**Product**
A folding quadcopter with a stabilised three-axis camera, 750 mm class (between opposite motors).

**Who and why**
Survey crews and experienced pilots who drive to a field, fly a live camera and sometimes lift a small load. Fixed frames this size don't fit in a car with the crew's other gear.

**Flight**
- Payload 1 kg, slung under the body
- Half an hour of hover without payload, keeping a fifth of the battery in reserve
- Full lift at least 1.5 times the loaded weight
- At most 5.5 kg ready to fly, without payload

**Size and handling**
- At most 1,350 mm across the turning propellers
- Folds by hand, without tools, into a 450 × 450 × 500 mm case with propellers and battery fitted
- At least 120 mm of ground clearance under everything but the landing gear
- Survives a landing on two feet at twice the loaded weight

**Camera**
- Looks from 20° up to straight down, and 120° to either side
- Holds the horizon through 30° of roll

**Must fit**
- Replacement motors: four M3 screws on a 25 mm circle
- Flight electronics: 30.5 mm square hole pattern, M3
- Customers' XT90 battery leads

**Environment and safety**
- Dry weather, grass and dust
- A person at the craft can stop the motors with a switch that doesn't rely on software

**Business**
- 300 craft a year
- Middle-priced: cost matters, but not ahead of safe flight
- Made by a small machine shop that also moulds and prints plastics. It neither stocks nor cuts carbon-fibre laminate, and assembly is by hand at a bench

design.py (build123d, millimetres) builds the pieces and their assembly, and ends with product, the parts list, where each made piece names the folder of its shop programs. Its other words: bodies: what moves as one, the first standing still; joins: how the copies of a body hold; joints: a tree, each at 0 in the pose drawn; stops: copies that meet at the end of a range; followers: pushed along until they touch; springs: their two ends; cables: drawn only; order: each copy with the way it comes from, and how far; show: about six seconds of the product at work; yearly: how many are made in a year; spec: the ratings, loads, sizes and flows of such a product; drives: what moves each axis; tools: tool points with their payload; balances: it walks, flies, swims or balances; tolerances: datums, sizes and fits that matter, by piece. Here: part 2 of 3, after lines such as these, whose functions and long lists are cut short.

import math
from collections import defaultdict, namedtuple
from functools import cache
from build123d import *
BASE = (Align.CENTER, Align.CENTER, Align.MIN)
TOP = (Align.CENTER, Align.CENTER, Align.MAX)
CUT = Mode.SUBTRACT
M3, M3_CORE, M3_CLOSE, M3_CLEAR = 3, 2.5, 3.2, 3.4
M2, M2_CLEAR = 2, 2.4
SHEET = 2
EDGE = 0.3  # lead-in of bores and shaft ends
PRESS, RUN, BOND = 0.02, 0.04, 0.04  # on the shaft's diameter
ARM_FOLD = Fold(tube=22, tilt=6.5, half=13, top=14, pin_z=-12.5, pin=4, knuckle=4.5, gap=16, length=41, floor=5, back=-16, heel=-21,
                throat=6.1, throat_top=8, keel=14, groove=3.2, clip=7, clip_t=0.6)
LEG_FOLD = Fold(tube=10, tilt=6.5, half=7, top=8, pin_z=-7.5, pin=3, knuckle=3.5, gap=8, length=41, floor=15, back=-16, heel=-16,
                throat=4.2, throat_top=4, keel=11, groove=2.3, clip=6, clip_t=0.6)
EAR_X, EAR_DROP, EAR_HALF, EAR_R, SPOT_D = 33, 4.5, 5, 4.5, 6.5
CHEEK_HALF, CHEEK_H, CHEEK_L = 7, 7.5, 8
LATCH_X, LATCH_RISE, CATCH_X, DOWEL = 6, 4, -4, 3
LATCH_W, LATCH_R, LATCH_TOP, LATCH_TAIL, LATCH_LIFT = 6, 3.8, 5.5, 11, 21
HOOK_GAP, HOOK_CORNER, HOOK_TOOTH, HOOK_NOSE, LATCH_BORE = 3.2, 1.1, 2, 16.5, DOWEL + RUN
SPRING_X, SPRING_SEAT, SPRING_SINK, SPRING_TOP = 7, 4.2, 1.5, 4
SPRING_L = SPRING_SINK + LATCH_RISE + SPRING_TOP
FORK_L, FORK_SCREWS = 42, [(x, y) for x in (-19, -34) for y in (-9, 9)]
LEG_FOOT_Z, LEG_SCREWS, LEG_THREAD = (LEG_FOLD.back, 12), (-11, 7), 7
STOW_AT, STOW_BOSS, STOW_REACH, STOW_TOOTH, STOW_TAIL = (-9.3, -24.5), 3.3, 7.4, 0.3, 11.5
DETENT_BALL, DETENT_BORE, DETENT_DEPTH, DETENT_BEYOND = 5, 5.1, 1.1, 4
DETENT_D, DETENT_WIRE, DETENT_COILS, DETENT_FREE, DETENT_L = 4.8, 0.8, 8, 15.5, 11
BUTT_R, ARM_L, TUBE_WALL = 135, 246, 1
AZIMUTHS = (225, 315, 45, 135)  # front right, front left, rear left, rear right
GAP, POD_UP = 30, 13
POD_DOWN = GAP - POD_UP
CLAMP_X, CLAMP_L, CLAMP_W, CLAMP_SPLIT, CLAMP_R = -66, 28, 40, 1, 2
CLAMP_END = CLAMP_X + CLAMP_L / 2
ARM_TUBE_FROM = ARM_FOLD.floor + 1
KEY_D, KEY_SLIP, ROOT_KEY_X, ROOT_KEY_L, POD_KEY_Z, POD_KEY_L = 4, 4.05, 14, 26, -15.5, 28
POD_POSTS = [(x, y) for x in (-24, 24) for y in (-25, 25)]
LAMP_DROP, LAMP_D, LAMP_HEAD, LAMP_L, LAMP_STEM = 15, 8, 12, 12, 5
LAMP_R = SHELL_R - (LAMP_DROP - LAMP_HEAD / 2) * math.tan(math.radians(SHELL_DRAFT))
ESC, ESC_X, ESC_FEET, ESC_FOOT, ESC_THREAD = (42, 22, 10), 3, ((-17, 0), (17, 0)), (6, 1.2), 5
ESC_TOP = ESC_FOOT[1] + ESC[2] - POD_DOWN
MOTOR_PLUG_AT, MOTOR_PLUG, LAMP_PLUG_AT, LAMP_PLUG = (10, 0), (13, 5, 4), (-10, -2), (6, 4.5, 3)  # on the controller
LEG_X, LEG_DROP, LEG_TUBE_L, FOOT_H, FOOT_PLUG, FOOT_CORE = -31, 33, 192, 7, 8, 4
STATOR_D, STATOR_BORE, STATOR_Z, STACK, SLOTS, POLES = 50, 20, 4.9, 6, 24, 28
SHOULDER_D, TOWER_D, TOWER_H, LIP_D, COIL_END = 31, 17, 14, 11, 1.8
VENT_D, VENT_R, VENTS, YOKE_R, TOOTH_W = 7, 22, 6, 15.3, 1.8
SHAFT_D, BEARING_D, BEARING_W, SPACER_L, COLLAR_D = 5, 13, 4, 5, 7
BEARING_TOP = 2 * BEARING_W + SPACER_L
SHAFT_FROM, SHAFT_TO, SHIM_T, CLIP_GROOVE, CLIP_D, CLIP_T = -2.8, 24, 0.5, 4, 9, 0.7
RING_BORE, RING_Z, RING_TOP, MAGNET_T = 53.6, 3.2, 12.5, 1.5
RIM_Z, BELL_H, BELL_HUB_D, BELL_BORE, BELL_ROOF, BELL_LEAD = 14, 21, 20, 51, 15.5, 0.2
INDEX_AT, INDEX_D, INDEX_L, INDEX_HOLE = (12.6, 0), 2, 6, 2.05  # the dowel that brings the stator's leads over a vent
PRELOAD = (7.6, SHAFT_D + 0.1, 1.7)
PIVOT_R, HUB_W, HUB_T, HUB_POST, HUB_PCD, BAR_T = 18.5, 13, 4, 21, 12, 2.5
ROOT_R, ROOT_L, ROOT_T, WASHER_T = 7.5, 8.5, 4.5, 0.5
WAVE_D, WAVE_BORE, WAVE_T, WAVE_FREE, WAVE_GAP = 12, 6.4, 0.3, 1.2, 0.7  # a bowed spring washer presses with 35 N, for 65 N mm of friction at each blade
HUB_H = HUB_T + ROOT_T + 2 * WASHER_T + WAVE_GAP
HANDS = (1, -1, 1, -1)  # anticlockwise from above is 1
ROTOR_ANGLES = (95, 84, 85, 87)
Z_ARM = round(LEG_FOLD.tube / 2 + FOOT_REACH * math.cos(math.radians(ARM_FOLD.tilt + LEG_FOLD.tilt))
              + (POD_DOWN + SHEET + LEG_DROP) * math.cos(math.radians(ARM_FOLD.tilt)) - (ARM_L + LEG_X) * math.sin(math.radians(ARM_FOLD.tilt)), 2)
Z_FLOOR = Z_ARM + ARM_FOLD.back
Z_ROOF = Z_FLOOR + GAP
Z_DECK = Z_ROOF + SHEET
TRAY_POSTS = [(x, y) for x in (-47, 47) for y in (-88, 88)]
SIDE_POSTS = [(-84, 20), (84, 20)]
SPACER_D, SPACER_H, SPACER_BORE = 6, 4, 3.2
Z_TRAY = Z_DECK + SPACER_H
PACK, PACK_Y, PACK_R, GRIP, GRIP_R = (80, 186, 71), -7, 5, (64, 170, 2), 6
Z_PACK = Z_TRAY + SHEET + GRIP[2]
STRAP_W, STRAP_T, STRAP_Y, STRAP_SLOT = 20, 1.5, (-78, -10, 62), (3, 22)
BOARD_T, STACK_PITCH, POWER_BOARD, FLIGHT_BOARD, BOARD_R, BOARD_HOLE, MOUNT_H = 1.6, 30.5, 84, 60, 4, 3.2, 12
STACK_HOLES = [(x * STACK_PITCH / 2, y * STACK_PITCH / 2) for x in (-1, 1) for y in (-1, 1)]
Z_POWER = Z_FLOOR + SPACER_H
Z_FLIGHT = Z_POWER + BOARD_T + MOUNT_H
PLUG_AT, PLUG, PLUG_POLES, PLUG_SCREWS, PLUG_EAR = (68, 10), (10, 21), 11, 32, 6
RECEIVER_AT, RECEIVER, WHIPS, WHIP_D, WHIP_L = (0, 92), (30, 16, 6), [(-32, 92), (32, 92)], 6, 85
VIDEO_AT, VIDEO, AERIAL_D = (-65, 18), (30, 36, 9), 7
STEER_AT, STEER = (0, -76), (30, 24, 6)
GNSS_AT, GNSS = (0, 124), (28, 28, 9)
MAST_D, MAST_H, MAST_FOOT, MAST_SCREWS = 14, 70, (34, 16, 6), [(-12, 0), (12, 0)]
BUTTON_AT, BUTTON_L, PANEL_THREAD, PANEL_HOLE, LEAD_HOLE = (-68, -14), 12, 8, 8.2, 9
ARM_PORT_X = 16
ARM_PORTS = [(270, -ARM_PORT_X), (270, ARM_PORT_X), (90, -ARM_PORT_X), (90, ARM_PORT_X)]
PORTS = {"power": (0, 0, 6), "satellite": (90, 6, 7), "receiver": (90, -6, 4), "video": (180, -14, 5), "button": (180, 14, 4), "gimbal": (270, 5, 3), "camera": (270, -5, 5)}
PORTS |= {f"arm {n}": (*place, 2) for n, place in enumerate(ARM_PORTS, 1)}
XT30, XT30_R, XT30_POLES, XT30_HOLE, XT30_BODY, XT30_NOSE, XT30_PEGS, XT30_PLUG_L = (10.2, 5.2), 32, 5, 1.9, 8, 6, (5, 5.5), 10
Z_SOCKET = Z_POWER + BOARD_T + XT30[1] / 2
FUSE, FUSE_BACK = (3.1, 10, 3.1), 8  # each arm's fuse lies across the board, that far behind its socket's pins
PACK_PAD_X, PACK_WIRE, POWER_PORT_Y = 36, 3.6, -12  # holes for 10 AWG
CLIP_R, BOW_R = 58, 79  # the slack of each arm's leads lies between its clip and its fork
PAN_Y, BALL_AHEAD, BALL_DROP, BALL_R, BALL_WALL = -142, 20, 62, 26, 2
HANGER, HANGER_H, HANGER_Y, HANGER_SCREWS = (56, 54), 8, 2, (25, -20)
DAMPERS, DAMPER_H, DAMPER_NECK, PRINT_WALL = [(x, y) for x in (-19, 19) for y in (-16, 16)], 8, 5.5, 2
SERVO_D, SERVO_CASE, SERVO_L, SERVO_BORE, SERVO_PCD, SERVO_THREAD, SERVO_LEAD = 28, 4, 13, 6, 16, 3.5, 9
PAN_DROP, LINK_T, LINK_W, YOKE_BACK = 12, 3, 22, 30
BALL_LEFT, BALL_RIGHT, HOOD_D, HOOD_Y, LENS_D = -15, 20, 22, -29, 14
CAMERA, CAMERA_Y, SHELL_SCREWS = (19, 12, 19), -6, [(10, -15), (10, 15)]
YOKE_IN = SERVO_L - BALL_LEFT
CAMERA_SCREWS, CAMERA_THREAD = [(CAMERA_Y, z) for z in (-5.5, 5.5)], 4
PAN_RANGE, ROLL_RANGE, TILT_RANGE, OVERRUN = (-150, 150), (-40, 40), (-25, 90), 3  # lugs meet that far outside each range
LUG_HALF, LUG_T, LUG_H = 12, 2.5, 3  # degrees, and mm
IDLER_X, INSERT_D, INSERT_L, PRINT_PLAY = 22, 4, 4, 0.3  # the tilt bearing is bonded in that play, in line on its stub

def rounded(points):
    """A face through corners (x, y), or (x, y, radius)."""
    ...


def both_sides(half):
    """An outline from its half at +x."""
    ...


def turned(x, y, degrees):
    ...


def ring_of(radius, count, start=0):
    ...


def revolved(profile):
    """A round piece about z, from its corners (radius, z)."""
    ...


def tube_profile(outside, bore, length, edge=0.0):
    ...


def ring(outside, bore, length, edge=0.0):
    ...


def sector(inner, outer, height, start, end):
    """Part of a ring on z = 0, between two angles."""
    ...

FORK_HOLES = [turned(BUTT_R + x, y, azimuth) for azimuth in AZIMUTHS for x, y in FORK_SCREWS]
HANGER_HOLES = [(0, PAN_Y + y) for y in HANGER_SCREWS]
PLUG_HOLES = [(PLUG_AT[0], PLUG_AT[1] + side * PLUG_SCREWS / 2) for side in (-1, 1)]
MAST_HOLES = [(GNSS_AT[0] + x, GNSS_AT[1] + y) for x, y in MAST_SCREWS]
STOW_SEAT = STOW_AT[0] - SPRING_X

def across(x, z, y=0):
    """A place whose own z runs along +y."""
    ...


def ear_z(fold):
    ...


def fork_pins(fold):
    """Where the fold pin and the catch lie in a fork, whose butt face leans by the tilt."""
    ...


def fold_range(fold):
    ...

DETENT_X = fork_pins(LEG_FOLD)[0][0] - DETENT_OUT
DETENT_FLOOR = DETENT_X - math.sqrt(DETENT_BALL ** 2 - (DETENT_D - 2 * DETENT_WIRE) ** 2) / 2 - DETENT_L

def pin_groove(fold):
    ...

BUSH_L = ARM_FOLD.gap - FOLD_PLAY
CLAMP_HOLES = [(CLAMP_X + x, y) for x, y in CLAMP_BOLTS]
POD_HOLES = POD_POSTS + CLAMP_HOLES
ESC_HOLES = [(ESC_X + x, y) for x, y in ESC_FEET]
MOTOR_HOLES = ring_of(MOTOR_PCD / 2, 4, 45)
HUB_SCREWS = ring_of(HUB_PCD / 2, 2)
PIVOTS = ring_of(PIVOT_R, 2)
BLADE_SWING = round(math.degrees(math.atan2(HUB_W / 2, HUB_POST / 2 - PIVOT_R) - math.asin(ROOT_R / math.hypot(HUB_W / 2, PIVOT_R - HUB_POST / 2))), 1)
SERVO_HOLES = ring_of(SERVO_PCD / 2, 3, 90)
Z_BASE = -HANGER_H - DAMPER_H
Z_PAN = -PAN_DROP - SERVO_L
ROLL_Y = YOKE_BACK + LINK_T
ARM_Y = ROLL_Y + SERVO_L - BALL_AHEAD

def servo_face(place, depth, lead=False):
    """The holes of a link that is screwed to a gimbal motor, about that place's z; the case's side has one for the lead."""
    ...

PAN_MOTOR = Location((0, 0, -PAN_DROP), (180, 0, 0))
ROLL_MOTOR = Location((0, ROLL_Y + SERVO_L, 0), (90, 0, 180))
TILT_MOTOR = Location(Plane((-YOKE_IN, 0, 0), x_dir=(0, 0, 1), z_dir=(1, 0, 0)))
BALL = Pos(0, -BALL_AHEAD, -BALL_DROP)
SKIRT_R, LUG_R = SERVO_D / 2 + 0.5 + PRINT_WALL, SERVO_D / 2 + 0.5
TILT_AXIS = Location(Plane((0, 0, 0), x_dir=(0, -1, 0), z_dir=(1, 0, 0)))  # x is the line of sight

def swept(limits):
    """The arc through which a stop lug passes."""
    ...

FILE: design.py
@cache
def make_gimbal_hanger():
    with BuildPart() as hanger:
        with BuildSketch():
            with Locations((0, HANGER_Y)):
                RectangleRounded(*HANGER, 6)
        extrude(amount=-HANGER_H)
        with BuildSketch():
            with Locations((0, HANGER_Y)):
                RectangleRounded(HANGER[0] - 2 * PRINT_WALL, HANGER[1] - 2 * PRINT_WALL, 4)
        extrude(amount=PRINT_WALL - HANGER_H, mode=CUT)
        with Locations(*[(0, y) for y in HANGER_SCREWS]):
            Cylinder(4.2, HANGER_H - 1, align=TOP)
            Cylinder(INSERT_D / 2, HANGER_H - 1.5, align=TOP, mode=CUT)
        with Locations(*DAMPERS):
            Cylinder(DAMPER_NECK / 2, 3 * HANGER_H, mode=CUT)
        Cylinder(SERVO_D / 2 - 1, 3 * HANGER_H, mode=CUT)
        with Locations((9.5, HANGER_Y + HANGER[1] / 2, 0)):  # the way of the leads
            Box(8, 6, HANGER_H - PRINT_WALL, align=TOP, mode=CUT)
    return hanger.part


@cache
def make_gimbal_base():
    with BuildPart() as base:
        with BuildSketch(Plane.XY.offset(Z_BASE)):
            RectangleRounded(2 * DAMPERS[-1][0] + 11, 2 * DAMPERS[-1][1] + 11, 5.5)
            with Locations(*DAMPERS):
                Circle(DAMPER_NECK / 2, mode=CUT)
        extrude(amount=-PRINT_WALL)
        with Locations((0, 0, PRINT_WALL - PAN_DROP)):
            Cylinder(SKIRT_R, SERVO_L, align=TOP)
        start, end = swept(PAN_RANGE)
        add(Pos(0, 0, Z_PAN + PRINT_WALL) * sector(SKIRT_R - 1, SKIRT_R + 0.5 + LUG_T, Z_BASE - Z_PAN - PRINT_WALL, 90 + end, 450 + start))
        with Locations((0, 0, -PAN_DROP)):
            Cylinder(SERVO_D / 2 + 0.5, SERVO_L, align=TOP, mode=CUT)
        add(servo_face(PAN_MOTOR, 5, True), mode=CUT)
    return base.part


@cache
def make_pan_arm():
    rear, r = ARM_Y + LINK_T, SERVO_D / 2 + 1
    with BuildPart() as arm:
        with BuildSketch(Plane.YZ) as side:
            add(rounded([(0, Z_PAN), (rear, Z_PAN, 14), (rear, -BALL_DROP), (ARM_Y, -BALL_DROP), (ARM_Y, -BALL_DROP + r + 1), (ARM_Y - 3, -BALL_DROP + r + 1),
                         (ARM_Y - 3, Z_PAN - LINK_T - 2, 8), (13, Z_PAN - LINK_T - 2), (11, Z_PAN - LINK_T), (0, Z_PAN - LINK_T)]))
        extrude(side.sketch, LINK_W / 2, both=True)
        with Locations((0, 0, Z_PAN)):
            Cylinder(r, LINK_T, align=TOP)
        with Locations(across(0, -BALL_DROP, rear)):
            Cylinder(r + 1.2, LINK_T + 8, align=TOP)
        with Locations(across(0, -BALL_DROP, ARM_Y)):
            Cylinder(SERVO_D / 2 + 0.5, 9, align=TOP, mode=CUT)
        add(Pos(0, 0, Z_PAN - LINK_T) * sector(SKIRT_R + 0.5, SKIRT_R + 0.5 + LUG_T, LINK_T + PRINT_WALL + LUG_H, 90 - LUG_HALF, 90 + LUG_HALF))
        add(across(0, -BALL_DROP, ARM_Y - 8) * Rot(0, 0, 90) * sector(LUG_R - 1, LUG_R + LUG_T, LUG_H + 0.5, *swept(ROLL_RANGE)), mode=CUT)
        with Locations(across(0, Z_PAN - 12, ARM_Y)):  # the way of the leads
            Cylinder(3, 30, mode=CUT)
        add(servo_face(PAN_MOTOR * Pos(0, 0, SERVO_L), 4), mode=CUT)
        add(servo_face(BALL * ROLL_MOTOR, 4, True), mode=CUT)
    return arm.part


@cache
def make_yoke():
    outer, r = YOKE_IN + LINK_T, SERVO_D / 2
    with BuildPart() as yoke:
        with BuildSketch() as plan:
            add(rounded(both_sides([(outer, 0), (outer, ROLL_Y, 17)])))
            add(rounded(both_sides([(YOKE_IN, 0), (YOKE_IN, YOKE_BACK, 16)])), mode=CUT)
        extrude(plan.sketch, LINK_W / 2 - 2, both=True)
        with Locations(across(0, 0, YOKE_BACK)):
            Cylinder(r, LINK_T, align=BASE)
        for inner, length in ((r - 1, LINK_T), (LUG_R, LINK_T + SERVO_L - 8 + LUG_H)):  # the finger that stops the roll
            add(across(0, 0, YOKE_BACK) * Rot(0, 0, 90) * sector(inner, LUG_R + LUG_T, length, -LUG_HALF, LUG_HALF))
        start, end = swept(TILT_RANGE)
        add(TILT_AXIS * Pos(0, 0, BALL_RIGHT + 1) * sector(r - 1, LUG_R + LUG_T, LUG_H, end, 360 + start))
        for start, end, radius, mode in ((-outer, -YOKE_IN, r, Mode.ADD), (BALL_RIGHT + 1, outer, r, Mode.ADD), (IDLER_X, outer, BEARING_D / 2 + PRINT_PLAY / 2, CUT), (BALL_RIGHT, outer, LIP_D / 2, CUT)):
            with Locations(Location((start, 0, 0), (0, 90, 0))):
                Cylinder(radius, end - start, align=BASE, mode=mode)
        add(servo_face(ROLL_MOTOR * Pos(0, 0, SERVO_L), 4), mode=CUT)
        add(servo_face(TILT_MOTOR, 4, True), mode=CUT)
        with Locations(*[ROLL_MOTOR * Pos(x, y, SERVO_L + LINK_T - 1) for x, y in SERVO_HOLES]):
            Cylinder(2.2, 3, align=BASE, mode=CUT)
        with Locations((-YOKE_IN + 3, YOKE_BACK - 6, 0)):  # the way of the leads
            Cylinder(3, 16, rotation=(0, 90, 0), mode=CUT)
    return yoke.part


@cache
def camera_ball():
    """Both shells in one: a hollow ball with two flats, a lens hood, a cradle for the camera and two screw pillars."""
    with BuildPart() as room:
        Sphere(BALL_R - BALL_WALL, rotation=(0, 90, 0))
        with Locations((BALL_LEFT + LINK_T, 0, 0)):
            Box(BALL_RIGHT - BALL_LEFT - LINK_T - BALL_WALL, 60, 60, align=(Align.MIN, Align.CENTER, Align.CENTER), mode=Mode.INTERSECT)
        with Locations((0, CAMERA_Y, 0)):
            Box(50, CAMERA[1] + 4, 4, mode=CUT)
            Box(4, CAMERA[1] + 4, 50, mode=CUT)
            Box(BALL_RIGHT, CAMERA[1] - 2, CAMERA[2], align=(Align.MIN, Align.CENTER, Align.CENTER), mode=CUT)  # the camera's seat
        with Locations(*[(0, y, z) for y, z in SHELL_SCREWS]):
            Cylinder(3.2, 50, rotation=(0, 90, 0), mode=CUT)
        with Locations(Location((BALL_RIGHT, 0, 0), (0, 90, 0))):
            Cylinder(4.5, 9, align=TOP, mode=CUT)
    with BuildPart() as ball:
        Sphere(BALL_R, rotation=(0, 90, 0))
        with Locations((BALL_LEFT, 0, 0)):
            Box(BALL_RIGHT - BALL_LEFT, 60, 60, align=(Align.MIN, Align.CENTER, Align.CENTER), mode=Mode.INTERSECT)
        with Locations(across(0, 0, HOOD_Y)):
            Cone(HOOD_D / 2, HOOD_D / 2 + 2, 10, align=BASE)
        add(room.part, mode=CUT)
        with Locations(across(0, 0, HOOD_Y)):
            Cone(HOOD_D / 2 - 1.5, LENS_D / 2 + 0.2, 2.5, align=BASE, mode=CUT)
            Cylinder(LENS_D / 2 + 0.2, CAMERA_Y - HOOD_Y, align=BASE, mode=CUT)
        with Locations((-0.1, CAMERA_Y, 0)):  # the 19 mm micro camera size
            Box(CAMERA[0] + 0.2, CAMERA[1] + 0.2, CAMERA[2] + 0.2, mode=CUT)
    return ball.part


@cache
def make_camera_shell():
    with BuildPart() as shell:
        add(camera_ball())
        split(bisect_by=Plane.YZ, keep=Keep.BOTTOM)
        add(servo_face(TILT_MOTOR * Pos(0, 0, SERVO_L), 6), mode=CUT)
        with Locations(*[TILT_MOTOR * Pos(x, y, SERVO_L + LINK_T) for x, y in SERVO_HOLES]):
            Cylinder(2.2, 12, align=BASE, mode=CUT)
        with Locations(*[Location((0, y, z), (0, 90, 0)) for y, z in SHELL_SCREWS]):
            Cylinder(0.85, 8, align=TOP, mode=CUT)
    return shell.part


@cache
def make_camera_cover():
    with BuildPart() as cover:
        add(camera_ball())
        split(bisect_by=Plane.YZ, keep=Keep.TOP)
        with Locations(*[Location((LINK_T, y, z), (0, 90, 0)) for y, z in SHELL_SCREWS]):
            Cylinder(M2_CLEAR / 2, 10, mode=CUT)
            Cylinder(2.3, 20, align=BASE, mode=CUT)
        with Locations(*[Location((CAMERA[0] / 2 + LINK_T, y, z), (0, 90, 0)) for y, z in CAMERA_SCREWS]):
            Cylinder(M2_CLEAR / 2, 10, mode=CUT)
            Cylinder(2.2, 20, align=BASE, mode=CUT)
        add(TILT_AXIS * Pos(0, 0, BALL_RIGHT - 1) * sector(LUG_R, LUG_R + LUG_T, LUG_H + 2, -LUG_HALF, LUG_HALF))
        with Locations(Location((BALL_RIGHT, 0, 0), (0, 90, 0))):
            Cylinder(INSERT_D / 2, 7, align=TOP, mode=CUT)
    return cover.part


STUB_L = IDLER_X + BEARING_W - BALL_RIGHT
STUB_PROFILE = [(SPACER_BORE / 2, 0), (SHAFT_D / 2 - EDGE, 0), (SHAFT_D / 2, EDGE), (SHAFT_D / 2, STUB_L), (COLLAR_D / 2, STUB_L), (COLLAR_D / 2, STUB_L + 1), (SPACER_BORE / 2, STUB_L + 1)]


@cache
def make_tilt_stub():
    return revolved(STUB_PROFILE)


# ---- Boards, bare


def board(side, wire_holes=()):
    with BuildPart() as bare:
        with BuildSketch():
            RectangleRounded(side, side, BOARD_R)
            with Locations(*STACK_HOLES):
                Circle(BOARD_HOLE / 2, mode=CUT)
            for diameter, places in wire_holes:
                with Locations(*places):
                    Circle(diameter / 2, mode=CUT)
        extrude(amount=BOARD_T)
    return bare.part


@cache
def make_power_board():
    pack = [(PACK_PAD_X, PLUG_AT[1] + side * PLUG_POLES / 2) for side in (-1, 1)]
    pairs = lambda out, aside: [turned(XT30_R + out, along + side * aside, angle) for angle, along in ARM_PORTS for side in (-1, 1)]
    return board(POWER_BOARD, [(PACK_WIRE, pack), (XT30_HOLE, pairs(0, XT30_POLES / 2)), (1, pairs(*XT30_PEGS))])


@cache
def make_flight_controller():
    return board(FLIGHT_BOARD)


# ---- Bought parts


@cache
def screw(diameter, length, head, height, key, dome=False):
    r = diameter / 2
    crown = [(head / 2, 0.25), (head / 2 - 0.25, 0.66), (key / 2 + 0.25, height)] if dome else [(head / 2, height * 0.9), (head / 2 - height * 0.08, height)]
    with BuildPart() as piece:
        add(revolved([(0, -length), (r * 0.76, -length), (r, r * 0.24 - length), (r, 0), (head / 2, 0), *crown, (0, height)]))
        with BuildSketch(Plane.XY.offset(height)):
            RegularPolygon(key / 2, 6, major_radius=False)
        extrude(amount=-height * 0.55, mode=CUT)
    return piece.part


def button_screw(length):
    return screw(M3, length, 5.7, 1.65, 2, True)


def cap_screw(length):
    return screw(M3, length, 5.5, 3, 2.5)


def small_screw(length):
    return screw(M2, length, 3.8, 2, 1.5)


@cache
def tapping_screw():
    return revolved([(0, -9.5), (0.2, -9.5), (1.1, -7.74), (1.1, 0), (2.1, 0), (2.1, 1.06), (1.4, 1.83), (0, 1.83)])


@cache
def dowel(diameter, length):
    return revolved(tube_profile(diameter, 0, length, diameter / 10))


@cache
def e_clip(groove, outside, thickness):
    """Open toward +x."""
    with BuildPart() as clip:
        with BuildSketch():
            Circle(outside / 2)
            Circle(groove / 2, mode=CUT)
            Polygon((0, -0.42 * groove), (outside, -0.6 * groove), (outside, 0.6 * groove), (0, 0.42 * groove), align=None, mode=CUT)
        extrude(amount=thickness)
    return clip.part


@cache
def outer_ring():
    r, lip = BEARING_D / 2, LIP_D / 2
    return revolved([(lip, 0), (r, 0), (r, BEARING_W), (lip, BEARING_W), (lip, BEARING_W - 0.3), (3.85, BEARING_W - 0.3), (3.85, 0.3), (lip, 0.3)])


@cache
def wave_washer():
    """As fitted, standing on two points of its rim."""
    half, bow = WAVE_D / 2, WAVE_GAP - WAVE_T
    with BuildPart() as washer:
        with BuildSketch(Plane.XZ) as section:
            with BuildLine():
                under = ThreePointArc((-half, 0), (0, bow), (half, 0))
                over = ThreePointArc((-half, WAVE_T), (0, WAVE_GAP), (half, WAVE_T))
                Line(under @ 0, over @ 0)
                Line(under @ 1, over @ 1)
            make_face()
        extrude(section.sketch, WAVE_D, both=True)
        add(ring(WAVE_D, WAVE_BORE, 2 * WAVE_GAP), mode=Mode.INTERSECT)
    return washer.part


@cache
def block(size, radius=1.0):
    with BuildPart() as unit:
        Box(*size, align=BASE)
        fillet(unit.edges().filter_by(Axis.Z), radius)
    return unit.part


@cache
def battery():
    with BuildPart() as pack:
        Box(*PACK, align=BASE)
        fillet(pack.edges(), PACK_R)
    return pack.part


@cache
def strap(tail=False):
    """Round the pack and under the tray, from the pack's underside; the rear one's free end stands up."""
    under, half = -GRIP[2] - SHEET, PACK[0] / 2
    with BuildPart() as band:
        with BuildSketch(Plane.XZ) as loop:
            add(rounded(both_sides([(half + STRAP_T, under - STRAP_T, STRAP_T), (half + STRAP_T, PACK[2] + STRAP_T, PACK_R + STRAP_T)])))
            if tail:
                add(rounded([(-half - 0.5, 16), (-half - 3.5, 16), (-half - 3.5, PACK[2] + 3, 3), (-7, PACK[2] + 11), (-6.7, PACK[2] + 9.5), (-half - 2, PACK[2] + 1.8, 1.5),
                             (-half - 2, 30), (-half - 0.5, 26)]))
            add(rounded(both_sides([(half, under), (half, PACK[2], PACK_R)])), mode=CUT)
        extrude(loop.sketch, STRAP_W / 2, both=True)
    return band.part


@cache
def buckle():
    with BuildPart() as loop:
        with BuildSketch():
            RectangleRounded(11, STRAP_W + 5, 2.5)
            RectangleRounded(7, STRAP_W + 1, 0.8, mode=CUT)
        extrude(amount=1.6)
    return loop.part


@cache
def panel_socket():
    """XT90E-M, from the top plate's underside."""
    with BuildPart() as socket:
        with BuildSketch():
            SlotCenterToCenter(PLUG_SCREWS, 8, rotation=90)
            RectangleRounded(PLUG[0] + 2, PLUG[1] + 2, 2)
            with Locations(*ring_of(PLUG_SCREWS / 2, 2, 90)):
                Circle(M3_CLOSE / 2, mode=CUT)
        extrude(amount=-PLUG_EAR)
        with BuildSketch():
            RectangleRounded(*PLUG, 1.6)
        extrude(amount=10)
        with BuildSketch(Plane.XY.offset(10)):
            RectangleRounded(PLUG[0] - 2, PLUG[1] - 2, 1)
        extrude(amount=-9, mode=CUT)
    return socket.part


@cache
def battery_plug():
    with BuildPart() as plug:
        with BuildSketch():
            RectangleRounded(*PLUG, 1.6)
        extrude(amount=12)
        with BuildSketch():
            RectangleRounded(PLUG[0] - 2 + 2 * PRESS, PLUG[1] - 2 + 2 * PRESS, 1 + PRESS)
        extrude(amount=-9)
    return plug.part


@cache
def arm_socket():
    """XT30PW-F, from the board's face between its pins; its nose points to +x."""
    width, height = XT30
    with BuildPart() as socket:
        with Locations((-2, 0, 0)):
            Box(XT30_BODY + 2, width, height, align=(Align.MIN, Align.CENTER, Align.MIN))
        with BuildSketch(Plane.YZ.offset(XT30_BODY)):
            with Locations((0, height / 2)):
                RectangleRounded(width - 1.6 + 2 * PRESS, height - 1.6 + 2 * PRESS, 1 + PRESS)
        extrude(amount=XT30_NOSE)
        with Locations(*ring_of(XT30_POLES / 2, 2, 90)):
            Cylinder(XT30_HOLE / 2 - 0.05, BOARD_T + 1, align=TOP)
    return socket.part


@cache
def arm_plug():
    """XT30U-M, along z from its mouth; it passes through both bushes."""
    with BuildPart() as plug:
        add(block((*XT30, XT30_PLUG_L)))
        add(block((XT30[0] - 1.6, XT30[1] - 1.6, XT30_NOSE)), mode=CUT)
    return plug.part


@cache
def small_plug(size):
    """From its socket's mouth; the nose is as long as the grip."""
    with BuildPart() as plug:
        add(block(size))
        add(Pos(0, 0, -size[2]) * block((size[0] - 1 + 2 * PRESS, size[1] - 1 + 2 * PRESS, size[2]), 1 + PRESS))
    return plug.part


@cache
def speed_controller():
    """From the two tapped feet of its heat spreader, with the sockets of motor and lamp on top."""
    top = ESC_FOOT[1] + ESC[2]
    with BuildPart() as unit:
        add(Pos(0, 0, ESC_FOOT[1]) * block(ESC))
        with Locations(*ESC_FEET):
            Cylinder(ESC_FOOT[0] / 2, ESC_FOOT[1], align=BASE)
            Cylinder(M3 / 2, ESC_THREAD, align=BASE, mode=CUT)
        for at, size in ((MOTOR_PLUG_AT, MOTOR_PLUG), (LAMP_PLUG_AT, LAMP_PLUG)):
            add(Pos(*at, top - size[2]) * block((size[0] - 1, size[1] - 1, size[2])), mode=CUT)
    return unit.part


@cache
def whip():
    """From the panel's outer face."""
    r, foot = PANEL_THREAD / 2, PANEL_THREAD / 2 + 1.5
    return revolved([(0, -SHEET - 3), (r, -SHEET - 3), (r, 0), (foot, 0), (foot, 6), (WHIP_D / 2, 16), (WHIP_D / 2, WHIP_L, 2), (0, WHIP_L)])


@cache
def video_transmitter():
    with BuildPart() as unit:
        add(block(VIDEO))
        Cylinder(AERIAL_D / 2, 26, align=TOP)
    return unit.part


@cache
def arming_button():
    """From the panel's outer face."""
    r = PANEL_THREAD / 2
    return revolved([(0, -SHEET - BUTTON_L), (r + 1.25, -SHEET - BUTTON_L), (r + 1.25, -SHEET), (r, -SHEET), (r, 3), (r - 1, 3), (r - 1, 7, 0.8), (0, 7)])


@cache
def panel_nut():
    with BuildPart() as nut:
        with BuildSketch():
            RegularPolygon(5.5, 6, major_radius=False)
            Circle(PANEL_THREAD / 2, mode=CUT)
        extrude(amount=2)
    return nut.part


@cache
def lamp():
    return revolved([(0, -LAMP_STEM), (LAMP_D / 2 - BOND, -LAMP_STEM), (LAMP_D / 2 - BOND, 0), (LAMP_HEAD / 2, 0), (LAMP_HEAD / 2 - 0.6, LAMP_L, 5), (0, LAMP_L)])


@cache
def cable_clip():
    """Shut round two leads that lie side by side, along y."""
    with BuildPart() as clip:
        add(block((10, 10, 2)))
        with BuildSketch(Plane.XZ) as loop:
            add(rounded(both_sides([(5, 0), (5, Z_SOCKET - Z_FLOOR + 2.6, 2.5)])))
            with Locations((0, Z_SOCKET - Z_FLOOR)):
                SlotCenterToCenter(XT30_POLES, 3.1, mode=CUT)
        extrude(loop.sketch, 1.25, both=True)
    return clip.part


@cache
def damper():
    """A hollow silicone ball with a neck and a flange at each end, from its waist."""
    h, neck = DAMPER_H / 2, DAMPER_NECK / 2
    upper = [(5.2, 1.5, 2), (4, h), (neck, h), (neck, h + PRINT_WALL), (4, h + PRINT_WALL), (3.4, h + PRINT_WALL + 1.5), (1.5, h + PRINT_WALL + 1.5), (1.5, h - 1), (3.6, 1)]
    return revolved([(p[0], -p[1], *p[2:]) for p in reversed(upper)] + upper)


def servo_part(start, end, face):
    with BuildPart() as part:
        add(revolved([(r, z + start) for r, z in tube_profile(SERVO_D, SERVO_BORE, end - start, 0.4)]))
        with Locations(*[(x, y, face) for x, y in SERVO_HOLES]):
            Cylinder(M2 / 2, 2 * SERVO_THREAD, mode=CUT)
    return part.part


@cache
def servo_case():
    return servo_part(0, SERVO_CASE, 0)


@cache
def servo_output():
    return servo_part(SERVO_CASE + 0.1, SERVO_L, SERVO_L)


@cache
def camera():
    with BuildPart() as unit:
        with Locations((0, CAMERA_Y, 0)):
            Box(*CAMERA)
        with Locations(across(0, 0, HOOD_Y + 2.5)):
            Cylinder(LENS_D / 2, CAMERA_Y - HOOD_Y - 2.5, align=BASE)
        with Locations(*[Location((CAMERA[0] / 2, y, z), (0, 90, 0)) for y, z in CAMERA_SCREWS]):
            Cylinder(M2 / 2, CAMERA_THREAD, align=TOP, mode=CUT)
    return unit.part


# ---- Where each copy lies, on which body, and how it goes in

PLACES, BODIES, ORDER, JOINS = defaultdict(list), {"frame": []}, [], []
JOINTS, STOPS, SPRINGS, FOLLOWERS, DRIVES, CABLES = [], [], [], [], [], []
UP, DOWN, FLIP = (0, 0, 1), (0, 0, -1), Rot(180, 0, 0)
ALONG_X = Rot(0, 90, 0)


def point(frame, *xyz):
    return [round(v, 3) for v in (frame * Pos(*xyz)).position]


def way(frame, xyz):
    return [round(v, 6) for v in ((frame * Pos(*xyz)).position - frame.position).normalized()]


def copy(name, place, body):
    PLACES[name].append(place)
    BODIES.setdefault(body, []).append(f"{name}-{len(PLACES[name])}")
    return BODIES[body][-1]


def put(steps, copies, frame=None, side=UP, travel=40):
    """A step of assembly: the copies come from that side of the frame."""
    steps.append({"put": copies} | ({"from": way(frame, side), "travel": travel} if frame is not None and steps else {}))
    return copies


def fit(steps, name, place, body, side=UP, travel=40):
    """One copy, which comes from that side of its own frame."""
    return put(steps, [copy(name, place, body)], place, side, travel)[0]


def fit_all(steps, name, frame, places, body, side=UP, travel=40, turn=Location()):
    """A pattern of copies on one face."""
    return put(steps, [copy(name, frame * Pos(*p) * turn, body) for p in places], frame * turn, side, travel)


def group(name, steps):
    ORDER.append({"group": name, "steps": steps})
    return ["@" + name]


def hinge(name, on, frame, at, axis, **more):
    JOINTS.append({"name": name, "type": "hinge", "on": on, "moves": name, "at": point(frame, *at), "axis": way(frame, axis)} | more)


def bearing(steps, place, outer_body, inner_body, side):
    return put(steps, [copy("Bearing outer ring", place, outer_body), copy("Bearing inner ring", place, inner_body)], place, side, 30)


def fit_latch(steps, fold, frame, body, socket, name):
    """Fits a sleeve's latch and its spring."""
    pivot, latch_body = (LATCH_X, 0, fold.top + LATCH_RISE), body + " latch"
    seat = frame * Pos(LATCH_X + SPRING_X, 0, fold.top - SPRING_SINK)
    spring = fit(steps, "Latch spring", seat, body, travel=20)
    latch = fit(steps, name, frame * Pos(*pivot), latch_body, travel=25)
    JOINS.append([fit(steps, "Latch dowel", frame * across(pivot[0], pivot[2], -CHEEK_HALF), body, travel=30), socket, "press"])
    SPRINGS.append({"copy": spring, "from": [body, point(seat, 0, 0, 0)], "to": [latch_body, point(seat, 0, 0, SPRING_L)]})
    STOPS.append({"joint": latch_body, "at": LATCH_LIFT, "between": [latch, socket]})
    return latch


def fit_tube(steps, fold, frame, body, socket, name, start):
    tube = fit(steps, name, frame * Pos(start, 0, 0) * ALONG_X, body, travel=45)
    JOINS.append([tube, socket, "clamp"])
    return tube


def fit_pinch_screw(steps, fold, frame, body):
    fit(steps, "Cap screw M3x10", frame * across(EAR_X, ear_z(fold), EAR_HALF - 0.3), body, travel=25)


def fit_catch(steps, fold, frame, on, fixed):
    catch = fit(steps, "Latch dowel", frame * across(CATCH_X, fold.top + LATCH_RISE, -CHEEK_HALF), on, travel=30)
    JOINS.append([catch, fixed, "press"])
    return catch


def pin_fold(steps, fold, frame, on, body, moving, fixed, catch, pin_name, clip_name, first=None):
    """Hooks a sleeve's group over its fork's catch, and pins it; `first` is what must move before it folds."""
    (members, socket, latch), axis = moving, frame * across(0, fold.pin_z, -fold.half)
    moves = ((UP, HOOK_TOOTH + DOWEL / 2 + 0.2), ((1, 0, 0), 40))
    steps.append({"put": members, "path": [[round(v * length, 3) for v in way(frame, heading)] for heading, length in moves]})
    fit(steps, pin_name, axis, on, DOWN, 35)
    fit(steps, clip_name, axis * Pos(0, 0, pin_groove(fold)[0]) * Rot(0, 0, -90), on, (-1, 0, 0), 12)
    hinge(body, on, frame, (0, 0, fold.pin_z), (0, 1, 0), range=[0, fold_range(fold)], after=(first or {}) | {body + " latch": LATCH_LIFT}, holds_by=[latch, catch], lifted=True)
    hinge(body + " latch", body, frame, (LATCH_X, 0, fold.top + LATCH_RISE), (0, 1, 0), range=[0, LATCH_LIFT])
    STOPS.extend([{"joint": body, "at": 0, "between": [socket, fixed]}, {"joint": body, "at": fold_range(fold), "between": [socket, fixed]},
                  {"joint": body + " latch", "at": 0, "between": [latch, catch]}])


def build_fork(n, root, tube_axis):
    """An arm's fork with its catch, bush and stow hook; gives its group, the fork and the catch."""
    steps, body, pivot = [], f"arm {n} hook", (STOW_AT[0], 0, STOW_AT[1])
    fixed = fit(steps, "Arm fork", root, "frame")
    catch = fit_catch(steps, ARM_FOLD, tube_axis, "frame", fixed)
    JOINS.append([fit(steps, "Cable bush", root * Pos(-FORK_L, 0, 0) * ALONG_X, "frame", DOWN, 42), fixed, "snap"])
    seat = root * Pos(STOW_SEAT, 0, ARM_FOLD.back + SPRING_SINK) * FLIP
    spring = fit(steps, "Latch spring", seat, "frame", travel=20)
    hook = fit(steps, "Stow hook", root * Pos(*pivot), body, DOWN, 25)
    JOINS.append([fit(steps, "Latch dowel", root * across(*STOW_AT, -CHEEK_HALF), "frame", travel=30), fixed, "press"])
    hinge(body, "frame", root, pivot, (0, 1, 0), range=[0, LATCH_LIFT])
    SPRINGS.append({"copy": spring, "from": ["frame", point(seat, 0, 0, 0)], "to": [body, point(seat, 0, 0, SPRING_L)]})
    STOPS.extend([{"joint": body, "at": 0, "between": [hook, fixed]}, {"joint": body, "at": LATCH_LIFT, "between": [hook, "Bottom plate-1"]}])
    return group(f"fork {n}", steps), fixed, catch


def fit_detent(steps, leg_root, arm, leg, socket):
    """The spring and ball that keep a leg folded."""
    body, z = leg + " detent", fork_pins(LEG_FOLD)[0][1]
    seat = leg_root * Pos(DETENT_FLOOR, 0, z) * ALONG_X
    spring = fit(steps, "Detent spring", seat, arm, travel=25)
    ball = fit(steps, "Detent ball", leg_root * Pos(DETENT_X, 0, z) * ALONG_X, body, travel=15)
    JOINTS.append({"name": body, "type": "slide", "on": arm, "moves": body, "at": point(leg_root, DETENT_X, 0, z), "axis": way(seat, UP), "range": [0, DETENT_DEPTH]})
    SPRINGS.append({"copy": spring, "from": [arm, point(seat, 0, 0, 0)], "to": [body, point(seat, 0, 0, DETENT_L)]})
    FOLLOWERS.append({"joint": body, "between": [ball, socket], "toward": 1})

def build_motor(n, motor, spun, arm, rotor):
    steps = []
    bell = fit(steps, "Bell", spun, rotor)
    shaft = fit(steps, "Motor shaft", spun, rotor)
    flux = fit(steps, "Rotor ring", spun * Pos(0, 0, RING_Z), rotor, DOWN)
    magnets = fit(steps, "Magnet set", spun * Pos(0, 0, STATOR_Z), rotor, DOWN)
    bell_group, steps = group(f"bell {n}", steps), []
    base = fit(steps, "Motor base", motor, arm)
    upper = bearing(steps, motor * Pos(0, 0, BEARING_W + SPACER_L), arm, rotor, DOWN)
    fit(steps, "Bearing spacer", motor * Pos(0, 0, BEARING_W), arm, DOWN)
    lower = bearing(steps, motor, arm, rotor, DOWN)
    index = fit(steps, "Stator dowel", motor * Pos(*INDEX_AT, STATOR_Z - INDEX_L / 2), arm, travel=15)
    core, _ = put(steps, [copy(name, motor * Pos(0, 0, STATOR_Z), arm) for name in ("Stator core", "Stator windings")], motor)
    fit(steps, "Bell spacer", spun * Pos(0, 0, BEARING_TOP), rotor, travel=15)
    fit(steps, "Preload spring", spun * Pos(0, 0, BELL_ROOF - PRELOAD[2]), rotor, travel=15)
    put(steps, bell_group, motor)
    fit(steps, "Shaft shim", spun * Pos(0, 0, -SHIM_T), rotor, DOWN, 10)
    fit(steps, "E-clip 4", spun * Pos(0, 0, -SHIM_T - CLIP_T), rotor, (-1, 0, 0), 40)
    JOINS.extend([[shaft, bell, "press"], [flux, bell, "glue"], [magnets, flux, "glue"], [core, base, "glue"], [index, base, "glue"],
                  [upper[0], base, "press"], [lower[0], base, "press"]])
    hinge(rotor, arm, motor, (0, 0, 0), (0, 0, HANDS[n - 1]))
    # 300 rpm/V is 0.032 N m an ampere: 14 A rated, 22 A peak; 5400 rpm under load
    DRIVES.append({"joint": rotor, "by": [core, magnets], "rated": 0.45, "peak": 0.7, "speed": 32400, "brake": False})
    return group(f"motor {n}", steps)


def build_propeller(n, frame, rotor):
    steps = []
    hub = fit(steps, "Hub", frame, rotor)
    for letter, pivot in zip("ab", (frame * Rot(0, 0, angle) * Pos(PIVOT_R, 0, HUB_T) for angle in (0, 180))):
        name = f"blade {n}{letter}"
        JOINS.append([fit(steps, "Pivot bush", pivot * Pos(0, 0, -HUB_T), rotor, DOWN, 20), hub, "press"])
        fit(steps, "Blade washer", pivot, rotor, travel=15)
        wing = fit(steps, "Blade CCW" if HANDS[n - 1] > 0 else "Blade CW", pivot * Pos(0, 0, WASHER_T + ROOT_T / 2), name, travel=30)
        washer = fit(steps, "Blade washer", pivot * Pos(0, 0, WASHER_T + ROOT_T), rotor, travel=15)
        fit(steps, "Wave washer M6", pivot * Pos(0, 0, 2 * WASHER_T + ROOT_T), rotor, travel=15)
        hinge(name, rotor, pivot, (0, 0, 0), UP, range=[-BLADE_SWING, BLADE_SWING], holds_by=[washer, wing])
        STOPS.extend({"joint": name, "at": end, "between": [wing, hub]} for end in (-BLADE_SWING, BLADE_SWING))
    fit(steps, "Hub bar", frame * Pos(0, 0, HUB_H), rotor, travel=15)
    fit_all(steps, "Hub screw M3x12", frame * Pos(0, 0, HUB_H + BAR_T), PIVOTS, rotor, travel=20)
    return group(f"propeller {n}", steps)


def build_arm(n, tube_axis):
    """An arm with its pod, motor and leg; gives its group, its sleeve and its latch."""
    arm, leg = f"arm {n}", f"leg {n}"
    pod = PODS[n - 1]
    roof, floor = pod * Pos(0, 0, POD_UP + SHEET), pod * Pos(0, 0, -POD_DOWN - SHEET)
    leg_root = floor * Pos(LEG_X, 0, -LEG_DROP) * ALONG_X
    leg_axis = leg_root * Rot(0, -LEG_FOLD.tilt, 0)
    motor = build_motor(n, roof, roof * Rot(0, 0, ROTOR_ANGLES[n - 1]), arm, f"rotor {n}")

    steps = []
    fit(steps, "Pod top", pod * Pos(0, 0, POD_UP), arm)
    put(steps, motor, pod)
    fit_all(steps, "Bright screw M3x6", pod * Pos(0, 0, POD_UP), MOTOR_HOLES, arm, travel=15, turn=FLIP)
    upper, steps = group(f"pod top {n}", steps), []

    saddle = fit(steps, "Clamp saddle", pod * Pos(CLAMP_X, 0, 0) * FLIP, arm)
    JOINS.append([fit(steps, "Pod dowel", pod * Pos(CLAMP_X, 0, POD_KEY_Z), arm, DOWN), saddle, "press"])
    clamp, steps = group(f"saddle {n}", steps), []

    leg_fork = fit(steps, "Leg fork", leg_root, arm)
    leg_catch = fit_catch(steps, LEG_FOLD, leg_axis, arm, leg_fork)
    plate_name = fit(steps, "Pod floor", floor, arm)
    fit_all(steps, "Button screw M3x8", floor * Pos(LEG_X, 0, SHEET), [(z, 0) for z in LEG_SCREWS], arm, travel=15)
    put(steps, clamp, pod)
    fit_all(steps, "Pod standoff", pod * Pos(0, 0, -POD_DOWN), POD_POSTS, arm)
    fit_all(steps, "Button screw M3x8", floor, POD_HOLES, arm, travel=15, turn=FLIP)
    JOINS.append([fit(steps, "Thermal pad", floor * Pos(ESC_X, 0, SHEET), arm), plate_name, "glue"])
    esc = fit(steps, "Speed controller", floor * Pos(ESC_X, 0, SHEET), arm)
    fit_all(steps, "Bright screw M3x6", floor, ESC_HOLES, arm, travel=15, turn=FLIP)
    lower, steps = group(f"pod floor {n}", steps), []

    socket = fit(steps, "Leg socket", leg_axis, leg)
    leg_latch = fit_latch(steps, LEG_FOLD, leg_axis, leg, socket, "Leg latch")
    leg_tube = fit_tube(steps, LEG_FOLD, leg_axis, leg, socket, "Leg tube", LEG_FOLD.floor)
    fit_pinch_screw(steps, LEG_FOLD, leg_axis, leg)
    JOINS.append([fit(steps, "Foot", leg_axis * Pos(LEG_FOLD.floor + LEG_TUBE_L, 0, 0) * ALONG_X, leg, travel=20), leg_tube, "press"])
    leg_group, steps = group(f"leg {n}", steps), []

    arm_sleeve = fit(steps, "Arm sleeve", tube_axis, arm)
    JOINS.append([fit(steps, "Fold bush", tube_axis * across(0, ARM_FOLD.pin_z, -BUSH_L / 2), arm, travel=30), arm_sleeve, "press"])
    latch = fit_latch(steps, ARM_FOLD, tube_axis, arm, arm_sleeve, "Arm latch")
    fit(steps, "Sleeve bush", tube_axis * ALONG_X, arm, travel=45)
    tube = fit_tube(steps, ARM_FOLD, tube_axis, arm, arm_sleeve, "Arm tube", ARM_TUBE_FROM)
    JOINS.append([fit(steps, "Root dowel", tube_axis * across(ROOT_KEY_X, 0, -ROOT_KEY_L / 2), arm), arm_sleeve, "press"])
    fit_pinch_screw(steps, ARM_FOLD, tube_axis, arm)
    put(steps, lower, pod, DOWN)
    cap = fit(steps, "Clamp cap", pod * Pos(CLAMP_X, 0, 0), arm)
    JOINS.extend([[tube, cap, "clamp"], [tube, saddle, "clamp"]])
    shell = fit(steps, "Pod shell", pod * Pos(0, 0, POD_UP) * FLIP, arm, DOWN)
    JOINS.append([fit(steps, "Marker lamp", pod * Pos(LAMP_R, 0, POD_UP - LAMP_DROP) * ALONG_X, arm, travel=15), shell, "glue"])
    for name, at in (("Lamp plug", LAMP_PLUG_AT), ("Motor plug", MOTOR_PLUG_AT)):
        JOINS.append([fit(steps, name, pod * Pos(ESC_X + at[0], at[1], ESC_TOP), arm, travel=30), esc, "press"])
    put(steps, upper, pod)
    fit_all(steps, "Button screw M3x8", roof, POD_POSTS, arm, travel=30)
    fit_all(steps, "Cap screw M3x22", roof, CLAMP_HOLES, arm, travel=30)
    fit_detent(steps, leg_root, arm, leg, socket)
    pin_fold(steps, LEG_FOLD, leg_axis, arm, leg, (leg_group, socket, leg_latch), leg_fork, leg_catch, "Leg pin", "E-clip 2.3")
    return group(f"arm {n}", steps), arm_sleeve, latch


def servo(steps, place, name, on, side, limits):
    """A gimbal motor and its joint."""
    parts = put(steps, [copy("Gimbal motor case", place, on), copy("Gimbal motor output", place, name)], place, side, 30)
    hinge(name, on, place, (0, 0, 0), UP, range=list(limits))
    DRIVES.append({"joint": name, "by": parts, "rated": 0.03, "peak": 0.06, "speed": 90, "brake": False})


def build_gimbal():
    ball, steps = GIMBAL * BALL, []
    tilt, roll, pan = ball * TILT_MOTOR, ball * ROLL_MOTOR, GIMBAL * PAN_MOTOR
    fit(steps, "Camera shell", ball, "camera tilt")
    servo(steps, tilt, "camera tilt", "camera roll", DOWN, TILT_RANGE)
    fit_all(steps, "Cap screw M2x6", tilt * Pos(0, 0, SERVO_L + LINK_T), SERVO_HOLES, "camera tilt", travel=25)
    fit(steps, "Camera", ball, "camera tilt", (1, 0, 0))
    cover = fit(steps, "Camera cover", ball, "camera tilt", (1, 0, 0))
    put(steps, [copy("Tapping screw", ball * Pos(LINK_T, y, z) * ALONG_X, "camera tilt") for y, z in SHELL_SCREWS], ball, (1, 0, 0))
    put(steps, [copy("Cap screw M2x6", ball * Pos(CAMERA[0] / 2 + LINK_T, y, z) * ALONG_X, "camera tilt") for y, z in CAMERA_SCREWS], ball, (1, 0, 0), 20)
    JOINS.append([fit(steps, "Insert M3", ball * Pos(BALL_RIGHT, 0, 0) * ALONG_X, "camera tilt", travel=10), cover, "press"])
    head, steps = group("camera", steps), []

    stub = fit(steps, "Tilt stub", ball * Pos(BALL_RIGHT, 0, 0) * ALONG_X, "camera tilt")
    rings = bearing(steps, ball * Pos(IDLER_X, 0, 0) * ALONG_X, "camera roll", "camera tilt", DOWN)
    idler, steps = group("idler", steps), []

    yoke = fit(steps, "Yoke", ball, "camera roll")
    servo(steps, roll, "camera roll", "camera pan", DOWN, ROLL_RANGE)
    fit_all(steps, "Cap screw M2x5", roll * Pos(0, 0, SERVO_L + LINK_T - 1), SERVO_HOLES, "camera roll", travel=12)
    put(steps, head, ball, (0, -1, 0), 60)
    fit_all(steps, "Cap screw M2x6", tilt * Pos(0, 0, -LINK_T), SERVO_HOLES, "camera roll", travel=12, turn=FLIP)
    put(steps, idler, ball, (1, 0, 0), 30)
    fit(steps, "Button screw M3x12", ball * Pos(BALL_RIGHT + STUB_L + 1, 0, 0) * ALONG_X, "camera tilt", travel=20)
    JOINS.extend([[rings[0], yoke, "glue"], [rings[1], stub, "press"]])
    yoke_group, steps = group("yoke", steps), []

    fit(steps, "Gimbal base", GIMBAL, "frame")
    servo(steps, pan, "camera pan", "frame", UP, PAN_RANGE)
    fit_all(steps, "Cap screw M2x5", pan * Pos(0, 0, -PRINT_WALL), SERVO_HOLES, "frame", travel=12, turn=FLIP)
    fit(steps, "Pan arm", GIMBAL, "camera pan", DOWN)
    fit_all(steps, "Cap screw M2x6", pan * Pos(0, 0, SERVO_L + LINK_T), SERVO_HOLES, "camera pan", travel=12)
    put(steps, yoke_group, ball, (0, -1, 0), 70)
    fit_all(steps, "Cap screw M2x6", roll * Pos(0, 0, -LINK_T), SERVO_HOLES, "camera pan", travel=12, turn=FLIP)
    dampers = fit_all(steps, "Damper", GIMBAL * Pos(0, 0, Z_BASE + DAMPER_H / 2), DAMPERS, "frame", travel=20)
    hanger = fit(steps, "Gimbal hanger", GIMBAL, "frame", travel=20)
    inserts = fit_all(steps, "Insert M3", GIMBAL, [(0, y) for y in HANGER_SCREWS], "frame", travel=10)
    JOINS.extend([[insert, hanger, "press"] for insert in inserts] + [[d, held, "snap"] for d in dampers for held in (hanger, "Gimbal base-1")])
    return group("gimbal", steps)


def build_craft():
    level = lambda z: Pos(0, 0, z)
    arms = [build_arm(n, axis) for n, axis in enumerate(TUBE_AXES, 1)]
    hubs = [pod * Pos(0, 0, POD_UP + SHEET + BELL_H) * Rot(0, 0, angle) for pod, angle in zip(PODS, ROTOR_ANGLES)]
    propellers = [build_propeller(n, hub, f"rotor {n}") for n, hub in enumerate(hubs, 1)]
    forks = [build_fork(n, root, axis) for n, (root, axis) in enumerate(zip(ROOTS, TUBE_AXES), 1)]
    gimbal, steps = build_gimbal(), []

    mast = fit(steps, "Satellite mast", Pos(*GNSS_AT, Z_DECK), "frame")
    JOINS.extend([insert, mast, "press"] for insert in fit_all(steps, "Insert M3", level(Z_DECK), MAST_HOLES, "frame", travel=10, turn=FLIP))
    JOINS.append([fit(steps, "Satellite receiver", Pos(*GNSS_AT, Z_DECK + MAST_H), "frame"), mast, "glue"])
    satellite, steps = group("mast", steps), []

    fit(steps, "Top plate", level(Z_ROOF), "frame")
    put(steps, gimbal, GIMBAL, DOWN)
    fit_all(steps, "Bright screw M3x6", level(Z_DECK), HANGER_HOLES, "frame", travel=15)
    put(steps, satellite, level(Z_DECK))
    fit_all(steps, "Bright screw M3x6", level(Z_ROOF), MAST_HOLES, "frame", travel=15, turn=FLIP)
    lid, steps = group("top deck", steps), []

    # The arms' sockets and fuses and the pack's leads are soldered to the board on the bench
    power = fit(steps, "Power board", level(Z_POWER), "frame")
    outlets = [Rot(0, 0, angle) * Pos(XT30_R, along, Z_POWER + BOARD_T) for angle, along in ARM_PORTS]
    sockets = [fit(steps, "Arm socket", outlet, "frame", travel=10) for outlet in outlets]
    fuses = [fit(steps, "Arm fuse", outlet * Pos(-FUSE_BACK, 0, 0), "frame", travel=10) for outlet in outlets]
    JOINS.extend([soldered, power, "solder"] for soldered in sockets + fuses)
    power_group, steps = group("power board", steps), []

    under = level(Z_FLOOR - SHEET)
    floor = fit(steps, "Bottom plate", under, "frame")
    for root, (members, *_) in zip(ROOTS, forks):
        put(steps, members, root, (1, 0, 0), 35)
    fit_all(steps, "Frame standoff", level(Z_FLOOR), TRAY_POSTS + SIDE_POSTS, "frame")
    fit_all(steps, "Socket post", level(Z_FLOOR), PLUG_HOLES, "frame")
    fit_all(steps, "Button screw M3x8", under, FORK_HOLES + TRAY_POSTS + SIDE_POSTS + PLUG_HOLES, "frame", travel=15, turn=FLIP)
    fit_all(steps, "Spacer", level(Z_FLOOR), STACK_HOLES, "frame")
    put(steps, power_group, under)
    socket = fit(steps, "Power socket", Pos(*PLUG_AT, Z_ROOF), "frame")
    fit_all(steps, "Soft mount", level(Z_POWER + BOARD_T), STACK_HOLES, "frame")
    fit_all(steps, "Button screw M3x12", under, STACK_HOLES, "frame", travel=20, turn=FLIP)
    fit(steps, "Flight controller", level(Z_FLIGHT), "frame")
    fit_all(steps, "Bright screw M3x6", level(Z_FLIGHT + BOARD_T), STACK_HOLES, "frame", travel=15)
    for name, at in (("Control receiver", RECEIVER_AT), ("Video transmitter", VIDEO_AT), ("Gimbal controller", STEER_AT)):
        JOINS.append([fit(steps, name, Pos(*at, Z_FLOOR), "frame"), floor, "glue"])
    fit(steps, "Arming button", under * Pos(*BUTTON_AT) * FLIP, "frame", DOWN)
    fit(steps, "Button nut", under * Pos(*BUTTON_AT) * FLIP, "frame", travel=15)
    fit_all(steps, "Control aerial", under, WHIPS, "frame", travel=15, turn=FLIP)
    fit_all(steps, "Aerial nut", level(Z_FLOOR), WHIPS, "frame", travel=15)
    for n, (arm, (_, fixed, catch), axis, outlet, arm_socket_name) in enumerate(zip(arms, forks, TUBE_AXES, outlets, sockets), 1):
        first = {f"leg {n}": fold_range(LEG_FOLD), f"arm {n} hook": LATCH_LIFT}
        pin_fold(steps, ARM_FOLD, axis, "frame", f"arm {n}", arm, fixed, catch, "Arm pin", "E-clip 3.2", first)
        JOINS.append([fit(steps, "Arm plug", outlet * Pos(XT30_BODY, 0, XT30[1] / 2) * ALONG_X * Rot(0, 0, 90), "frame", travel=10), arm_socket_name, "press"])
        JOINS.append([fit(steps, "Cable clip", outlet * Pos(CLIP_R - XT30_R, 0, -SPACER_H - BOARD_T) * Rot(0, 0, 90), "frame"), floor, "glue"])
    put(steps, lid, under, travel=120)
    fit_all(steps, "Button screw M3x8", level(Z_DECK), FORK_HOLES, "frame", travel=15)
    fit_all(steps, "Button screw M3x16", level(Z_DECK), PLUG_HOLES, "frame", travel=25)
    fit_all(steps, "Bright screw M3x6", level(Z_DECK), SIDE_POSTS, "frame", travel=15)
    fit_all(steps, "Spacer", level(Z_DECK), TRAY_POSTS, "frame")
    tray = fit(steps, "Tray", level(Z_TRAY), "frame")
    fit_all(steps, "Button screw M3x16", level(Z_TRAY + SHEET), TRAY_POSTS, "frame", travel=25)
    JOINS.append([fit(steps, "Grip pad", Pos(0, PACK_Y, Z_TRAY + SHEET), "frame"), tray, "glue"])
    for n, (propeller, hub) in enumerate(zip(propellers, hubs), 1):
        put(steps, propeller, hub)
        fit_all(steps, "Hub screw M3x18", hub * Pos(0, 0, HUB_H + BAR_T), HUB_SCREWS, f"rotor {n}", travel=25)
    pack = fit(steps, "Battery", Pos(0, PACK_Y, Z_PACK), "frame", travel=80)
    for y in STRAP_Y:
        band = copy("Rear strap" if y == STRAP_Y[-1] else "Strap", Pos(0, y, Z_PACK), "frame")
        loop = copy("Strap buckle", Pos(-PACK[0] / 2 - STRAP_T, y, Z_PACK + 9) * Rot(0, -90, 0), "frame")
        steps.append({"put": [band], "in_place": "threaded"})
        put(steps, [loop], under, (-1, 0, 0), 15)
        JOINS.append([band, pack, "tie"])
    JOINS.append([fit(steps, "Battery plug", Pos(*PLUG_AT, Z_ROOF + 10), "frame"), socket, "press"])
    ORDER.extend(steps)


ROOTS = [Rot(0, 0, azimuth) * Pos(BUTT_R, 0, Z_ARM) for azimuth in AZIMUTHS]
TUBE_AXES = [root * Rot(0, -ARM_FOLD.tilt, 0) for root in ROOTS]
PODS = [axis * Pos(ARM_L, 0, 0) for axis in TUBE_AXES]
GIMBAL = Pos(0, PAN_Y, Z_ROOF)
build_craft()


# Rails and what they feed
#   22.2 V (25.2 full), 22 A in hover, 90 A peak: pack with its own protection, XT90 plug, 10 AWG pair, power board with its shunts; each converter has its own fuse
#     each 40 A speed controller (14 A rated, 22 A peak): a 30 A fuse on the power board, a 16 AWG pair with an XT30 plug, and a signal pair with a JST SH plug, through fold and tube;
#     on the controller, an MR30 plug for the motor's three phases and a JST PH plug for the lamp
#   12 V, 2.2 A peak, from the power board: 1.6 A through a 2 A fuse and a JST PH plug to the gimbal controller and, from that, to the three gimbal motors with their encoders;
#     0.6 A through a 1 A fuse, by way of the flight controller, to video transmitter and camera
#     the camera's inertial sensor has a lead of its own (3.3 V, I2C) to the gimbal controller
#   5 V, 0.5 A, from the power board: flight controller with its buzzer, control receiver with a coaxial lead to each of its two aerials, satellite receiver
#   3.3 V on the flight controller: processor, sensors and log memory. The arming button latches, and is lit when the craft is armed; its contact opens a gate on all
#     four throttle signals, so that the drives stop without the processor when it is released or its lead breaks. The XT90 plug isolates them


def cable(d, finish, *corners, beside=0):
    """Runs through corners (body, frame, x, y, z), rounded to a little over three diameters: its own, or those of a thicker lead beside it."""
    points, radius = [Vector(point(*c[1:])) for c in corners], 3.5 * max(d, beside)
    ways = [(b - a).normalized() for a, b in zip(points, points[1:])]
    through = [(corners[0][0], points[0], ways[0])]
    for corner, here, before, after in zip(corners[1:], points[1:], ways, ways[1:]):
        reach = radius * math.tan(math.radians(before.get_angle(after)) / 2)
        for spot, heading in ((here - before * reach, before), (here + after * reach, after)):
            if (spot - through[-1][1]).dot(heading) > 0.5:
                through.append((corner[0], spot, heading))
    if (points[-1] - through[-1][1]).dot(ways[-1]) > 0.05:
        through.append((corners[-1][0], points[-1], ways[-1]))
    CABLES.append({"d": d, "finish": finish, "through": [[body, [round(v, 2) for v in spot], [round(v, 3) for v in heading]] for body, spot, heading in through]})


def on(body, frame, *corners):
    return [(body, frame, *c) for c in corners]


def port(name, out):
    """The start of a lead at a plug of the flight controller, and a corner that far from the stack's middle."""
    angle, along, _ = PORTS[name]
    return on("frame", Rot(0, 0, angle), *[(x, along, Z_FLIGHT + BOARD_T + 1.2) for x in (FLIGHT_BOARD / 2 - 2, out)])


def wire_arm(n, red, black, grey):
    """The pair and the signal lead lie side by side: round the slack for the fold, over the root's dowel, and past the pod's."""
    arm, root, axis, pod, (angle, along) = f"arm {n}", ROOTS[n - 1], TUBE_AXES[n - 1], PODS[n - 1], ARM_PORTS[n - 1]
    edge, hand, lead = Rot(0, 0, angle), -math.copysign(1, along), 3

    def run(aside, height, past):
        """`aside` counts toward the outside of the bow, and `past` likewise at the pod."""
        x, z = BOW_R + aside, ESC_TOP - ESC[2] / 2
        y = x - (ARM_PORT_X - aside) * math.sqrt(2)
        return (on("frame", root, (x - BUTT_R, hand * y, height), (x - BUTT_R, hand * aside, height), (-8, hand * aside, height))
                + on(arm, axis, (8, hand * aside, height), (ROOT_KEY_X + 10, hand * aside, height))
                + on(arm, pod, (CLAMP_X - 10, hand * past, 0), (CLAMP_END + 4, hand * past, 0), (-26, hand * past, z), (ESC_X - ESC[0] / 2, hand * past, z)))

    for side, colour in ((-hand, red), (hand, black)):
        pole = along + hand * side * XT30_POLES / 2
        cable(lead, colour, *on("frame", edge, (XT30_R + XT30_BODY + XT30_PLUG_L, pole, Z_SOCKET), (CLIP_R + 4, pole, Z_SOCKET)), *run(side * 1.6, 3.6, side * 1.6 - 5.3))
    cable(1.4, grey, *port(arm, CLIP_R - 8), *run(4.2, 2.9, 4.2), beside=lead)

    # Motor and lamp have slack enough to be unplugged with the pod's top lifted aside
    (x, y), (lamp_x, lamp_y) = MOTOR_PLUG_AT, LAMP_PLUG_AT
    for k in (-1, 0, 1):
        cable(1.8, black, *on(arm, pod, (ESC_X + x + 3.5 * k, y, ESC_TOP + MOTOR_PLUG[2]), (ESC_X + x + 3.5 * k, y, 5), (ESC_X + x + 2 * k, 20 + 2 * k, 5), (-VENT_R / 2 - k, 20 + 2 * k, 5),
                              (-VENT_R - 2 * k, 0, 5), (-VENT_R - 2 * k, 0, POD_UP + SHEET + STATOR_Z - COIL_END)))
    for side, colour in ((1, red), (-1, black)):
        z = POD_UP - LAMP_DROP + 2.5
        cable(1, colour, *on(arm, pod, (ESC_X + lamp_x - side, lamp_y, ESC_TOP + LAMP_PLUG[2]), (ESC_X + lamp_x - side, lamp_y, z + 0.5), (ESC_X + lamp_x - side, -16 - side, z + 0.5),
                             (21.5 + side * 0.6, -16 - side, z), (21.5 + side * 0.6, -side, z), (LAMP_R - LAMP_STEM, -side, z)))
